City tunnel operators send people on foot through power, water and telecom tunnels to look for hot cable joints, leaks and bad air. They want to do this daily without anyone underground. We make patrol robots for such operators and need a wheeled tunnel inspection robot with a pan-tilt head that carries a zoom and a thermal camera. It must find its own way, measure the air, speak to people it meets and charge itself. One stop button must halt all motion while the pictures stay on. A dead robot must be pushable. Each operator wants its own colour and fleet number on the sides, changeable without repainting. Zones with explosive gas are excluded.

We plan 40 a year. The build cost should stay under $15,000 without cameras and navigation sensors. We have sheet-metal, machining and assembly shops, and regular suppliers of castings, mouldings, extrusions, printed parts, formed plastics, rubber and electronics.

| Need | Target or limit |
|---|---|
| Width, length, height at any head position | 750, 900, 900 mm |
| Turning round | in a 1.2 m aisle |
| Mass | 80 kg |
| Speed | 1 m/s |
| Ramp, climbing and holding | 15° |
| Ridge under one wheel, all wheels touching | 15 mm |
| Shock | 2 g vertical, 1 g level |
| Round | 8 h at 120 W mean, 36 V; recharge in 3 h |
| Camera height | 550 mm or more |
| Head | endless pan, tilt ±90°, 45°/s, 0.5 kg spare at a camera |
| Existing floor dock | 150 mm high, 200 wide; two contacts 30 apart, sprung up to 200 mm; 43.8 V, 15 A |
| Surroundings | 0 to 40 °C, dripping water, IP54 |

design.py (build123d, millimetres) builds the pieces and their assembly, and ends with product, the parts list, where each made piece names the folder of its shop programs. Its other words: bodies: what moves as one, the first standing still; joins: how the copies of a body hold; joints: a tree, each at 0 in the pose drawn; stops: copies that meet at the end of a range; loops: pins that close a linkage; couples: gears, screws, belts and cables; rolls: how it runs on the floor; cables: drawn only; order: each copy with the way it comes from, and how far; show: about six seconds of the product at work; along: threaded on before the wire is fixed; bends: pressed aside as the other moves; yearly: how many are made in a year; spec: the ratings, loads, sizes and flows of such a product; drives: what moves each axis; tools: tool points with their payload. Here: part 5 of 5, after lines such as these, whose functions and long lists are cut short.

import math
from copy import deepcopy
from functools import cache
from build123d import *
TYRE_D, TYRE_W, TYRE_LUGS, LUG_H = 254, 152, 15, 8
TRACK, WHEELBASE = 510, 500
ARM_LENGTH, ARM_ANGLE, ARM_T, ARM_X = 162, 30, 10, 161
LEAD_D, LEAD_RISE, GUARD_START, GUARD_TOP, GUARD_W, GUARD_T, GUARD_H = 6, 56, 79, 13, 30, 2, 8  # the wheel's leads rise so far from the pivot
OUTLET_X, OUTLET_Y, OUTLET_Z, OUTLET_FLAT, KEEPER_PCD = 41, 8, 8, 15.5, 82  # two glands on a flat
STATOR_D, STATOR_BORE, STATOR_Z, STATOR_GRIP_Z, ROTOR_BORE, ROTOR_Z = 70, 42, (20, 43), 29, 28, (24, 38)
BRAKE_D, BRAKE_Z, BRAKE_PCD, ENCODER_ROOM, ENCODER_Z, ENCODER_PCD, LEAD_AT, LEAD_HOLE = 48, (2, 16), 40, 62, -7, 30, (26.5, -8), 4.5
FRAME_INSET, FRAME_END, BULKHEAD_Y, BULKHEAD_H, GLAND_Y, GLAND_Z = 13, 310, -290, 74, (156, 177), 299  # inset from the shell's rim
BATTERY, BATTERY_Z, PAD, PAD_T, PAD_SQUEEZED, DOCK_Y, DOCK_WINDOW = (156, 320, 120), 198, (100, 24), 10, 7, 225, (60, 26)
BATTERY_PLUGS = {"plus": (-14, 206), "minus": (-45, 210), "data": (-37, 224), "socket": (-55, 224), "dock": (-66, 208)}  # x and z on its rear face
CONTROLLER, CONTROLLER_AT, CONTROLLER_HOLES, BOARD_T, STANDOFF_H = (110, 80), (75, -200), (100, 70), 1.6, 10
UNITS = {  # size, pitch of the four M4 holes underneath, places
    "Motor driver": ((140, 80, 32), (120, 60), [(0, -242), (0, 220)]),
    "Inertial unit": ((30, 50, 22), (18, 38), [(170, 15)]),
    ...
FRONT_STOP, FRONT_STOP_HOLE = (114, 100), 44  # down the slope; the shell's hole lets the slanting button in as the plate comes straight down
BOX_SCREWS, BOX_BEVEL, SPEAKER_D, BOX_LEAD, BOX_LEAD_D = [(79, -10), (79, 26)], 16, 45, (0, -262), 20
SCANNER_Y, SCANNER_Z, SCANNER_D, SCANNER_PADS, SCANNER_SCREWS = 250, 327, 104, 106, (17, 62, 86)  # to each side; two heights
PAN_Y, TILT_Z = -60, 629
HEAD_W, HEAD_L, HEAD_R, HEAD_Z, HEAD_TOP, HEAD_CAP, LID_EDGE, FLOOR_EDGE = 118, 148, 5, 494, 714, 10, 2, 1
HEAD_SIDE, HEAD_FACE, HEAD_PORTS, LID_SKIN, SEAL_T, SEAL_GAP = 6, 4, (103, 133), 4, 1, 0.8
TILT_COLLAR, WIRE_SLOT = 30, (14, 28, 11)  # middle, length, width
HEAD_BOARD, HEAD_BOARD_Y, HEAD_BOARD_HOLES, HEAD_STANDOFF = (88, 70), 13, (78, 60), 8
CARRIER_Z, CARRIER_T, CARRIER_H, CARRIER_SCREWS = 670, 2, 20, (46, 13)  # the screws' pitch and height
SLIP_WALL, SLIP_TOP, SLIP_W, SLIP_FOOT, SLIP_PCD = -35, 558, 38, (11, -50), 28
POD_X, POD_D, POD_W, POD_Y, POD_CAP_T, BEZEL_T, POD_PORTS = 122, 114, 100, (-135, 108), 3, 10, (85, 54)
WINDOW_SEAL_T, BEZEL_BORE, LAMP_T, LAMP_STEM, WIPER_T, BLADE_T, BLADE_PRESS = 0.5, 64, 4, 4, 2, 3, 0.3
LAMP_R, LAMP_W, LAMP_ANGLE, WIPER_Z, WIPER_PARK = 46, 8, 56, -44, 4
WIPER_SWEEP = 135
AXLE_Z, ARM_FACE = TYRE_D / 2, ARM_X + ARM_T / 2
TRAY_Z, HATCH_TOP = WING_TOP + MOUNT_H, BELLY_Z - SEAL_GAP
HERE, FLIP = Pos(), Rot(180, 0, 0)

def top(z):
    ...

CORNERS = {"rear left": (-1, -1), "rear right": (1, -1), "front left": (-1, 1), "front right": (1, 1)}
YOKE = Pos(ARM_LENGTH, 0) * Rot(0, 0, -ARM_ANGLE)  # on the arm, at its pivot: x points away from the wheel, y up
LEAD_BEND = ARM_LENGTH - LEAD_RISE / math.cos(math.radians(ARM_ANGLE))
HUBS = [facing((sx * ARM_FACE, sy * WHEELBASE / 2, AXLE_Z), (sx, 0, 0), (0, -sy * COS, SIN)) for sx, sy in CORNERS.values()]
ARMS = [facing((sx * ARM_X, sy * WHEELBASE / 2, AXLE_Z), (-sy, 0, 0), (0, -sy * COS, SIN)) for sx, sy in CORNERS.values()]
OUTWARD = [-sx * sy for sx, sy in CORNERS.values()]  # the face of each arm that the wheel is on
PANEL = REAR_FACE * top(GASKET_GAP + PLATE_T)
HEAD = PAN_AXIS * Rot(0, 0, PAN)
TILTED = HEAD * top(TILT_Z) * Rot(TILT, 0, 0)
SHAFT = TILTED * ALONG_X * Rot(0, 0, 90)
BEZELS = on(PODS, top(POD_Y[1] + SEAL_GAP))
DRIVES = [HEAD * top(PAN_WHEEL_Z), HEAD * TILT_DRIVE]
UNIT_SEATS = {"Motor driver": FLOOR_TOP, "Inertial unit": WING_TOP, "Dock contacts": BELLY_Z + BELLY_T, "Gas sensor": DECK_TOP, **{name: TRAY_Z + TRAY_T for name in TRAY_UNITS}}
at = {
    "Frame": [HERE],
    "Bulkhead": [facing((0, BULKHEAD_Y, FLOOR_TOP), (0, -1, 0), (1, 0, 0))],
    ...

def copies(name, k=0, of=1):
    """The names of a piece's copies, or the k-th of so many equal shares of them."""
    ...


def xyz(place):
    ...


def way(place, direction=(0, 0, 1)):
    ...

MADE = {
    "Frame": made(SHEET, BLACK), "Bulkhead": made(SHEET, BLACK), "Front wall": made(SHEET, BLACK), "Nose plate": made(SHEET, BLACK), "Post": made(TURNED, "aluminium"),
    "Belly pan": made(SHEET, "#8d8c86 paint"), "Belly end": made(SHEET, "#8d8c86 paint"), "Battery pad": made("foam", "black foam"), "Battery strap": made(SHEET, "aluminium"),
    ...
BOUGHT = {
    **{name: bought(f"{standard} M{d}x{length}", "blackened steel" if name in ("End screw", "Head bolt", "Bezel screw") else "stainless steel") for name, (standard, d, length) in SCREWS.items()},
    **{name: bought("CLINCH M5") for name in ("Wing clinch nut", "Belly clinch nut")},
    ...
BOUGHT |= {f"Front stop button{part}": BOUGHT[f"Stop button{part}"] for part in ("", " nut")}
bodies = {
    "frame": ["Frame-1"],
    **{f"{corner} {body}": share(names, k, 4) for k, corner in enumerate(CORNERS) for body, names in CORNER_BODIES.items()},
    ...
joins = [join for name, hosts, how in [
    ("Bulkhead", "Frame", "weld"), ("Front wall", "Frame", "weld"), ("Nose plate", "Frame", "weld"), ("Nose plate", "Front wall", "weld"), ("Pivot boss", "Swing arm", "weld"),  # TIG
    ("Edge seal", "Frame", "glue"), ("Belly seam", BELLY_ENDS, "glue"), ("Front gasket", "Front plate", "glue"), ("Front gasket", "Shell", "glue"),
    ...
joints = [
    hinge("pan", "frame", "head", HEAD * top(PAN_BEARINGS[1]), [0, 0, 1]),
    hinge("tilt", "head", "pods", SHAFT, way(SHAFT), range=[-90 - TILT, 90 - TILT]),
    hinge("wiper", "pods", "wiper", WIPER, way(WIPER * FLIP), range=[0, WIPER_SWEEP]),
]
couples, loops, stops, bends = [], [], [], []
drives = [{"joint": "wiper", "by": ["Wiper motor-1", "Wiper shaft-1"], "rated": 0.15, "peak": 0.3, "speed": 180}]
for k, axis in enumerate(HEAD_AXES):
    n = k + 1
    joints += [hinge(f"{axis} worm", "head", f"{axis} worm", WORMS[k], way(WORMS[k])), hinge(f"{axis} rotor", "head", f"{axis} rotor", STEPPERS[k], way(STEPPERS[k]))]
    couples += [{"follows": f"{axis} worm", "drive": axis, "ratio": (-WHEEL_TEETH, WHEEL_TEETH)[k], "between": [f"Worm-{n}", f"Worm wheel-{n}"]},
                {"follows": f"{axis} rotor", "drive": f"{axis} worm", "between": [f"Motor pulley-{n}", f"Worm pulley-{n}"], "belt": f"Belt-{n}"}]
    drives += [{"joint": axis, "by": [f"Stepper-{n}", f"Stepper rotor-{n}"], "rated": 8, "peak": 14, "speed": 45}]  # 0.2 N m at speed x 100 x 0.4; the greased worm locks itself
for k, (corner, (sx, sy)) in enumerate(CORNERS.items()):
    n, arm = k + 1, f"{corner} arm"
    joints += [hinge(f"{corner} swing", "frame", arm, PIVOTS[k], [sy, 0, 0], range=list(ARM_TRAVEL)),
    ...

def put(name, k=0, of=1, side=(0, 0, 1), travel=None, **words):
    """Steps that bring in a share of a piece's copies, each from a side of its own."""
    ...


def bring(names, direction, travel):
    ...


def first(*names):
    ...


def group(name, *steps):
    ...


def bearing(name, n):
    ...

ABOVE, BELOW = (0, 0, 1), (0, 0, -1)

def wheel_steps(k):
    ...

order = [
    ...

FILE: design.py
    *group("pan hub", first("Pan hub-1"), bring(bearing("Pan", 2), BELOW, 50), put("Pan spacer", side=BELOW), bring(bearing("Pan", 1), BELOW, 30), put("Pan circlip"), put("Pan seal", side=BELOW), put("Head floor", travel=50), put("Hub screw")),
    *group("carrier", first("Board carrier-1"), put("Carrier standoff", side=BELOW, travel=15), put("Carrier clinch nut", travel=10), put("Head board"), put("Head board screw")),
    *group("slip ring bracket", first("Slip ring bracket-1"), put("Slip ring clinch nut", travel=20)),
    *group("tilt shaft", first("Tilt shaft-1"), put("Window grommet", side=(0, -1, 0)), put("Wheel key", 1, 2, (1, 0, 0)), put("Worm wheel", 1, 2, BELOW, 90), put("Home magnet", 1, 2), put("Wheel locknut", 1, 2, travel=70), put("Stop finger")),
    *group("head", first("Pan spindle-1"), bring(["@pan hub"], ABOVE, 90), put("Wheel key", 0, 2, (1, 0, 0)), put("Worm wheel", 0, 2), put("Home magnet", 0, 2), put("Wheel locknut", 0, 2),
           bring(["@worm drive 1"], way(DRIVES[0], (0, 1, 0)), 90), put("Pan block screw"), put("Mesh eccentric", 0, 2, travel=10), put("Mesh screw", 0, 2, travel=24),
           bring(["@slip ring bracket"], ABOVE, 100), put("Slip ring foot screw"), bring(["Slip ring-1", "Slip ring core-1"], ABOVE, 60), put("Slip ring screw"),
           put("Head gasket", 0, 2, travel=120), put("Head housing", travel=120), put("Head screw", 0, 2),
           bring(["@worm drive 2"], ABOVE, 130), put("Tilt block screw"), put("Mesh eccentric", 1, 2), put("Mesh screw", 1, 2),
           [{"put": ["@tilt shaft"], "path": [way(HEAD, move) for move in ((0, 5, 0), (-17, 0, 0), (0, -5, 0), (-160, 0, 0))]}],  # its wheel goes round the worm and into mesh
           bring(["@tilt bearing 1"], way(SHAFT), 60), bring(["@tilt bearing 2"], way(SHAFT * FLIP), 60), put("Tilt flange screw"), put("Pan base", side=BELOW), put("Spindle screw")),
    *bring(["@head"], ABOVE, 60), *[{"put": copies("Head nut", k, 2), "path": [[0, 0, 20], [s * 160, 0, 0]]} for k, s in enumerate((-1, 1))],
    # The camera leads are drawn through the shaft and plugged in while both pods and the head are still open.
    *bring(["@pod 1"], way(SHAFT), 40), *bring(["@pod 2"], way(SHAFT * FLIP), 40), *put("Pod clamp", travel=150), *put("Pod clamp screw", travel=150), *put("Pod cap"), *put("Pod cap screw"),
    *bring(["@carrier"], ABOVE, 60), *put("Carrier screw"), *put("Head gasket", 1, 2), *put("Head lid"), *put("Head screw", 1, 2), *put("Antenna"),
    *put("Battery", side=BELOW, travel=150),
    *[step for k in (0, 1) for step in [*group(f"latch {k + 1}", first(f"Battery latch-{k + 1}"), put("Latch pin", k, 2)), *bring([f"@latch {k + 1}"], BELOW, 40)]], *put("Latch screw"),
    *group("hatch", first("Hatch-1"), put("Hatch gasket")), *bring(["@hatch"], BELOW, 40), *put("Hatch screw"),
    *[step for k in range(4) for step in wheel_steps(k)],
]


# ---- Wiring
def cable(d, colour, *corners, frame=HERE, body="frame", then=None):
    """A cable through corners that are rounded to 3.6 diameters; from corner then[0] on it lies on body then[1]."""
    spots = [(frame * Pos(*corner)).position for corner in corners]
    legs = [(b - a).normalized() for a, b in zip(spots, spots[1:])]
    owner = lambda k: then[1] if then and k >= then[0] else body
    through = [(owner(0), spots[0], legs[0])]
    for k, (before, after) in enumerate(zip(legs, legs[1:]), 1):
        reach = 3.6 * d * math.tan(math.radians(before.get_angle(after)) / 2)
        through += [(owner(k), spots[k] - before * reach, before), (owner(k), spots[k] + after * reach, after)]
    through += [(owner(len(legs)), spots[-1], legs[-1])]
    return {"d": d, "finish": f"{colour} rubber", "through": [[name, [round(v, 2) for v in spot], [round(v, 4) for v in leg]] for name, spot, leg in through]}


def terminal(name, dx, dy, k=0):
    """A terminal on top of a cased unit."""
    (_, _, h), _, spots = UNITS[name]
    return spots[k][0] + dx, spots[k][1] + dy, UNIT_SEATS[name] + h


def header(dx, dy):
    """A plug on the controller board."""
    return CONTROLLER_AT[0] + dx, CONTROLLER_AT[1] + dy, TRAY_Z + STANDOFF_H + BOARD_T


def over(d, colour, a, b, high):
    """Up from one terminal, across at a height and down to the other."""
    return cable(d, colour, a, (*a[:2], high), (*b[:2], high), b)


def from_panel(d, colour, spot, depth, turn_at, high, end):
    """Forward from the back of a panel fitting, up to a height, across and down."""
    x, y, z = panel_back(spot, depth)
    rise = [(x, turn_at, z)] if high is None else [(x, turn_at, z), (x, turn_at, high)]
    return cable(d, colour, (x, y, z), *rise, (*end[:2], high or z), end)


def head_plug(name):
    x, y = HEAD_PLUGS[name]
    return x, HEAD_BOARD_Y + y, CARRIER_Z + HEAD_STANDOFF + BOARD_T


def to_head_board(d, colour, name, high, *corners):
    """Up a corner of the housing, across under the lid and down into a socket."""
    end = head_plug(name)
    return cable(d, colour, *corners, (*corners[-1][:2], high), (*end[:2], high), end, frame=HEAD, body="head")


def pod_cable(side, name, front, back):
    """From the head board, in a slack loop in front of the shaft that follows the tilt, through the shaft to the back of a camera."""
    (x, y, z), window, lift = head_plug(name), WIRE_SLOT[0] - 4 * side, 2.1 * side
    fixed = [(HEAD * Pos(*p)).position for p in [(x, y, z), (x, y, z + 17), (window, front, z + 17), (window, front, TILT_Z - 24), (window, 40, TILT_Z - 24)]]
    moving = [(TILTED * Pos(*p)).position for p in [(window, 24, lift), (window, 0, lift), (side * 109, 0, lift), (side * 109, -32, lift), (side * 139, -32, lift), (side * 139, back, lift)]]
    return cable(4, "grey", *fixed, *moving, body="head", then=(5, "pods"))


def wheel_cable(k, sx, sy, lead):
    """From the driver through a gland of the frame, in a slack bow down beside the pivot and under the arm's guard into the housing; lead 0 is power, 1 signals."""
    side = OUTWARD[k] * (1 - 2 * lead)
    y, apart, lying = GLAND_Y[side > 0], side * (LEAD_D / 2 + 0.1), OUTWARD[k] * (ARM_T + LEAD_D) / 2
    start, raised = terminal("Motor driver", sx * (62 if side > 0 else 42), 10, int(sy > 0)), OUTWARD[k] * (ARM_T / 2 + OUTLET_Z)
    fixed = [start, (*start[:2], GLAND_Z), (sx * (93 if side > 0 else 86), sy * y, GLAND_Z), (sx * (ARM_FACE + LEAD_D / 2), sy * y, GLAND_Z),
             (sx * (ARM_FACE + LEAD_D / 2), sy * (183 + 2 * apart), 264)]
    on_arm = [YOKE * Pos(-LEAD_RISE - apart, GUARD_TOP + 6, lying), Pos(LEAD_BEND - apart * math.tan(math.radians(ARM_ANGLE)), apart, lying), Pos(GUARD_START - 3, apart, lying),
              Pos(OUTLET_X + 21, side * OUTLET_Y, raised), Pos(OUTLET_X - 6, side * OUTLET_Y, raised)]
    return cable(LEAD_D, ("black", "grey")[lead], *fixed, *[(ARMS[k] * spot).position for spot in on_arm], then=(5, f"{list(CORNERS)[k]} arm"))


def battery_plug(name):
    x, z = BATTERY_PLUGS[name]
    return x, -BATTERY[1] / 2 - 6, z


def from_battery(d, colour, name, rise_y, high, *corners):
    """Out of the bay, up through the grommets in floor and tray, and across at a height."""
    x, y, z = battery_plug(name)
    return cable(d, colour, (x, y, z), (x, rise_y, z), (x, rise_y, high), (*corners[0][:2], high), *corners)


def panel_back(spot, depth):
    return tuple((PANEL * Pos(*spot, -depth)).position)


CONTROLLER_PLUGS = {"supply": (-24, 31), "head": (-3, 31), "coil": (-47, 18), "drivers": (-47, 3), "computer": (17, 31), "gas": (34, 31), "stop": (-47, -16), "battery": (47, 12),
                    "button 1": (-31, -32), "button 2": (-12, -32), "gauge": (4, -32), "sonar 1": (18, -32), "sonar 2": (35, -32),
                    "reserve": (-46, 28), "front stop": (47, -8)}
HEAD_PLUGS = {"slip ring": (-11, 27), "pan motor": (-28, -27), "tilt motor": (28, -27), "pan home": (12, -27), "tilt home": (-12, -27), "zoom": (21, 27), "thermal": (27, 18)}
plug = {name: header(*spot) for name, spot in CONTROLLER_PLUGS.items()}
SWITCH_IN, CHARGE_IN = panel_back((-47, 64), 22), panel_back((-55, 102), 24)

# Rails:
#   36 V, 30 A, 45 A for seconds: battery - 30 A fuse over the hatch - main switch - distribution block (6 mm2 singles). The block feeds the contactor and both converters.
#   36 V drives, 26 A, 40 A for seconds: contactor - rear driver - front driver (2 x 2.5 mm2, silicone). Each driver runs two wheels. A wheel has two leads, which are plugged at the driver:
#     3 x 1 mm2 for the phases (7 A, 14 A peak) and 12 x 0.14 mm2 for brake, Hall sensors and encoder.
#   24 V, 6 A: head converter - scanner and controller board. The board feeds gauge, sonars, lit buttons, gas sensor, contactor coil and, through the slip ring, the head.
#   12 V, 8 A: computer converter - computer and router. The computer feeds the inertial unit, the loudspeaker and both data sockets.
#   Head, 24 V 2 A, behind the controller board's 3 A fuse, on two rails. The standing one feeds the head board's logic, two home switches, both cameras and the lamp.
#     The motor rail feeds two stepper drivers of 1.5 A and, by a core of the zoom camera's lead, the wiper, which takes its signal from that camera.
#   Stop: one NC contact of each stop button lies in series with the contactor coil, the other in the head's motor rail. All seven drives lose power and the wheel brakes close; cameras and radio stay on.
#   Brake release, 24 V 0.8 A: the second lit button, while held, feeds the drivers' release inputs and keeps the contactor open. It shares the coil's 1.5 A fuse and stop contacts,
#     so either stop button closes released brakes too. With a flat battery or a blown main fuse, the reserve battery feeds this fuse in the rail's place, through a changeover relay that drops when the rail dies (through diodes its 25.6 V would beat the rail's 24 V and feed the coil all day); the board's coil switch
#     is then open, so that only a held button drains it. The board charges it from the 24 V rail. A charger or rescue pack at the rear socket can also feed the head converter's second input.
#     The first lit button springs back too, and the board keeps its state.
#   Charging, 43.8 V 15 A, 2 x 2.5 mm2: dock contacts or rear socket - the battery's fused one-way charge ports.
#   CAN joins computer, both boards, drivers, gas sensor, gauge and the battery's management board, which sends charge, current and temperature. It ends in 120 ohm at the front driver and on the head board.
# The leads to the battery, to the scanner's underside and to the head in the hollow of the pan base have keyed plugs and slack to draw them out; these are not drawn
cables = [
    cable(5, "red", battery_plug("plus"), (BATTERY_PLUGS["plus"][0], -224, 206), (60, -224, 224), (60, -196, 224)),
    cable(5, "red", (13, -191, 220), (-38, -191, 220), (-38, -191, 409), (SWITCH_IN[0], -314, 409), (SWITCH_IN[0], -314, SWITCH_IN[2]), SWITCH_IN),
    from_battery(5, "black", "minus", -185, 386, terminal("Terminal block", 22, -8)),
    from_battery(3, "violet", "data", -180, 378, plug["battery"]),
    from_battery(7, "red", "socket", -191.3, 396, (CHARGE_IN[0], -300, CHARGE_IN[2]), CHARGE_IN),
    cable(7, "red", (45, DOCK_Y, 203), (92, DOCK_Y, 203), (92, -238, 208), (BATTERY_PLUGS["dock"][0], -238, 208), battery_plug("dock")),
    from_panel(4, "red", (-63, 109), 24, -311, 388, terminal("Head converter", 4, -28)),
    from_panel(5, "red", (-70, 64), 22, -314, 409, terminal("Terminal block", -10, -8)),
    over(7, "orange", terminal("Terminal block", -22, -6), terminal("Contactor", -12, 6), 402),
    over(7, "orange", terminal("Contactor", -6, -22), terminal("Motor driver", -12, 24), 402),
    *[cable(d, colour, a, (*a[:2], z), (x, -160, z), (x, 160, z), (*b[:2], z), b) for d, colour, x, z, a, b in [
        (7, "orange", 96, 318, terminal("Motor driver", 26, 10), terminal("Motor driver", 26, 10, 1)),
        (4, "violet", -96, 318, terminal("Motor driver", -26, 10), terminal("Motor driver", -26, 10, 1))]],
    over(4, "red", terminal("Terminal block", -22, 8), terminal("Computer converter", -20, -28), 388),
    over(4, "red", terminal("Terminal block", 20, 8), terminal("Head converter", -28, 0), 390),
    over(4, "yellow", terminal("Computer converter", -10, 28), terminal("Computer", -50, -45), 394),
    over(3, "yellow", terminal("Computer converter", 28, 24), terminal("Router", -34, -28), 398),
    over(4, "red", terminal("Head converter", -20, -28), plug["supply"], 388),
    over(3, "blue", terminal("Contactor", 18, -6), plug["coil"], 388),
    over(4, "violet", terminal("Motor driver", 2, 24), plug["drivers"], 368),
    over(3, "violet", terminal("Computer", 66, -45), plug["computer"], 402),
    over(4, "blue", terminal("Computer", 66, 20), terminal("Router", -20, 30), 393),
    over(3, "grey", terminal("Inertial unit", 0, 10), terminal("Computer", 66, -30), 392),
    from_panel(3, "yellow", (0, 133), 38, -262, None, plug["stop"]),
    cable(3, "yellow", (at["Front stop button"][0] * top(-38)).position, (FRONT_STOP[0], 169.2, 346), (150, 165, 346), (150, plug["front stop"][1], 362), (*plug["front stop"][:2], 362), plug["front stop"]),
    cable(3, "red", (plug["reserve"][0], -142, 361.5), (*plug["reserve"][:2], 361.5), plug["reserve"]),
    from_panel(3, "grey", (-124, 132), 30, -280, None, plug["sonar 1"]),
    from_panel(3, "grey", (124, 132), 30, -280, None, plug["sonar 2"]),
    from_panel(3, "green", (47, 100), 28, -305, 364, plug["button 1"]),
    from_panel(3, "green", (78, 100), 28, -305, 364, plug["button 2"]),
    from_panel(3, "grey", (66, 63), 22, -318, 378, plug["gauge"]),
    from_panel(3, "blue", (3, 78), 24, -312, 398, terminal("Computer", 30, -45)),
    from_panel(3, "blue", (-3, 59), 24, -304, 394, terminal("Computer", 18, -45)),
    from_panel(2.5, "black", (-78, 133), 12, -330, 399, terminal("Router", -10, -42)),
    from_panel(2.5, "black", (78, 133), 12, -330, 396, terminal("Router", 14, -42)),
    cable(4, "blue", (20, SCANNER_Y - 15, SCANNER_Z - 10), (20, SCANNER_Y - 15, 290), (20, 180, 290), (70, 180, 354), (70, 142, 354)),
    cable(3, "red", (-20, SCANNER_Y - 15, SCANNER_Z - 10), (-20, SCANNER_Y - 15, 296), (-8, 180, 296), (34, 176, 360), (34, -30, 388), (*terminal("Head converter", -20, 28)[:2], 388), terminal("Head converter", -20, 28)),
    cable(2.5, "grey", (-4, -297.5, 450), (-4, BOX_LEAD[1], 450), (-4, BOX_LEAD[1], 404), (*terminal("Computer", 6, -45)[:2], 404), terminal("Computer", 6, -45)),
    cable(3, "grey", (26, BOX_LEAD[1], 438), (4, BOX_LEAD[1], 438), (4, BOX_LEAD[1], 384), (*plug["gas"][:2], 384), plug["gas"]),
    *[wheel_cable(k, *signs, lead) for k, signs in enumerate(CORNERS.values()) for lead in (0, 1)],
    *[cable(d, colour, *corners, frame=hub, body=f"{corner} arm") for corner, hub in zip(CORNERS, HUBS) for d, colour, corners in [
        *[(2, "orange", [(OUTLET_X - 6, y, OUTLET_Z), (26.5, y, OUTLET_Z), (26.5, y, STATOR_Z[0])]) for y in (OUTLET_Y - 2, OUTLET_Y, OUTLET_Y + 2)],  # the phases, 1 mm2 each
        (2, "grey", [(OUTLET_X - 6, -OUTLET_Y - 2, OUTLET_Z), (26.5, -OUTLET_Y - 2, OUTLET_Z), (26.5, -OUTLET_Y - 2, STATOR_Z[0])]),
        (1.5, "blue", [(OUTLET_X - 6, 2 - OUTLET_Y, OUTLET_Z), (BRAKE_D / 2 - 0.7, 2 - OUTLET_Y, OUTLET_Z)]),
        (1.5, "grey", [(OUTLET_X - 6, -OUTLET_Y, OUTLET_Z), (*LEAD_AT, OUTLET_Z), (*LEAD_AT, ENCODER_Z - 4.8), (17.2, LEAD_AT[1], ENCODER_Z - 4.8)])]],
    cable(4, "red", (0, PAN_Y - 2.5, SLIP_TOP - 15), (0, PAN_Y - 2.5, 392), (*plug["head"][:2], 392), plug["head"]),
    cable(4, "blue", (0, PAN_Y + 2.5, SLIP_TOP - 15), (0, PAN_Y + 2.5, 386), (*terminal("Router", -26, -42)[:2], 386), terminal("Router", -26, -42)),
    to_head_board(4, "grey", "slip ring", 704, (0, 0, SLIP_TOP + 26), (0, 0, 599), (47.5, -47, 599)),
    to_head_board(3, "black", "pan motor", 699, (-10, 56, 578), (-34, 56, 578)),
    to_head_board(3, "black", "tilt motor", 697, (22, -55, TILT_Z - 10), (22, -55, 607), (47.5, -55, 607)),
    to_head_board(2, "grey", "pan home", 692, (26, -10, 551), (26, -40, 551), (48, -40, 551)),
    to_head_board(2, "grey", "tilt home", 694, (-6, 10, TILT_Z + 26), (-6, 56, TILT_Z + 26)),
    pod_cable(1, "zoom", 67.5, POD_Y[1] + SEAL_GAP - 100),
    pod_cable(-1, "thermal", 67.5, POD_Y[1] + SEAL_GAP - 88),
    cable(3, "black", (0, -20, -100), (0, -20, -112), (0, WIPER_Z, -112), (0, WIPER_Z, -34), frame=BEZELS[0], body="pods"),
    cable(3, "red", (0, 20, -100), (0, 20, -112), (0, LAMP_R, -112), (0, LAMP_R, -LAMP_T), frame=BEZELS[0], body="pods"),
]

product = {
    "name": "Utility tunnel inspection robot",
    "yearly": 40,
    "pieces": {**{name: {"folder": name.lower().replace(" ", "_"), **words} for name, words in MADE.items()}, **BOUGHT},
    "bodies": bodies,
    "joins": joins,
    "joints": joints,
    "stops": stops,
    "bends": bends,
    "loops": loops,
    "couples": couples,
    "drives": drives,
    "tools": [{"on": "Camera bezel-1", "at": xyz(BEZELS[0] * top(BEZEL_T)), "payload_kg": 0.5}],  # it carries only its cameras: 0.5 kg is an allowance for a heavier one
    "rolls": {"along": [0, 1, 0], "wheels": [[f"{corner} wheel", f"Tyre-{k + 1}"] for k, corner in enumerate(CORNERS)]},
    "cables": cables,
    "order": order,
    "show": [
        {"move": {"roll": 700}, "seconds": 2},
        {"move": {"pan": 85, "tilt": 35}, "seconds": 1.5},
        {"move": {"pan": -95, "tilt": -60}, "seconds": 2},
        {"move": {"pan": 0, "tilt": 0, "wiper": WIPER_SWEEP}, "seconds": 1.2},
        {"move": {"wiper": 0, "roll": 0}, "seconds": 1.5},
    ],
    "spec": {"grams": 60000, "size": [TRACK + TYRE_W, None, HEAD_TOP], "volts": 36, "watts": 120, "run_hours": 8},
}
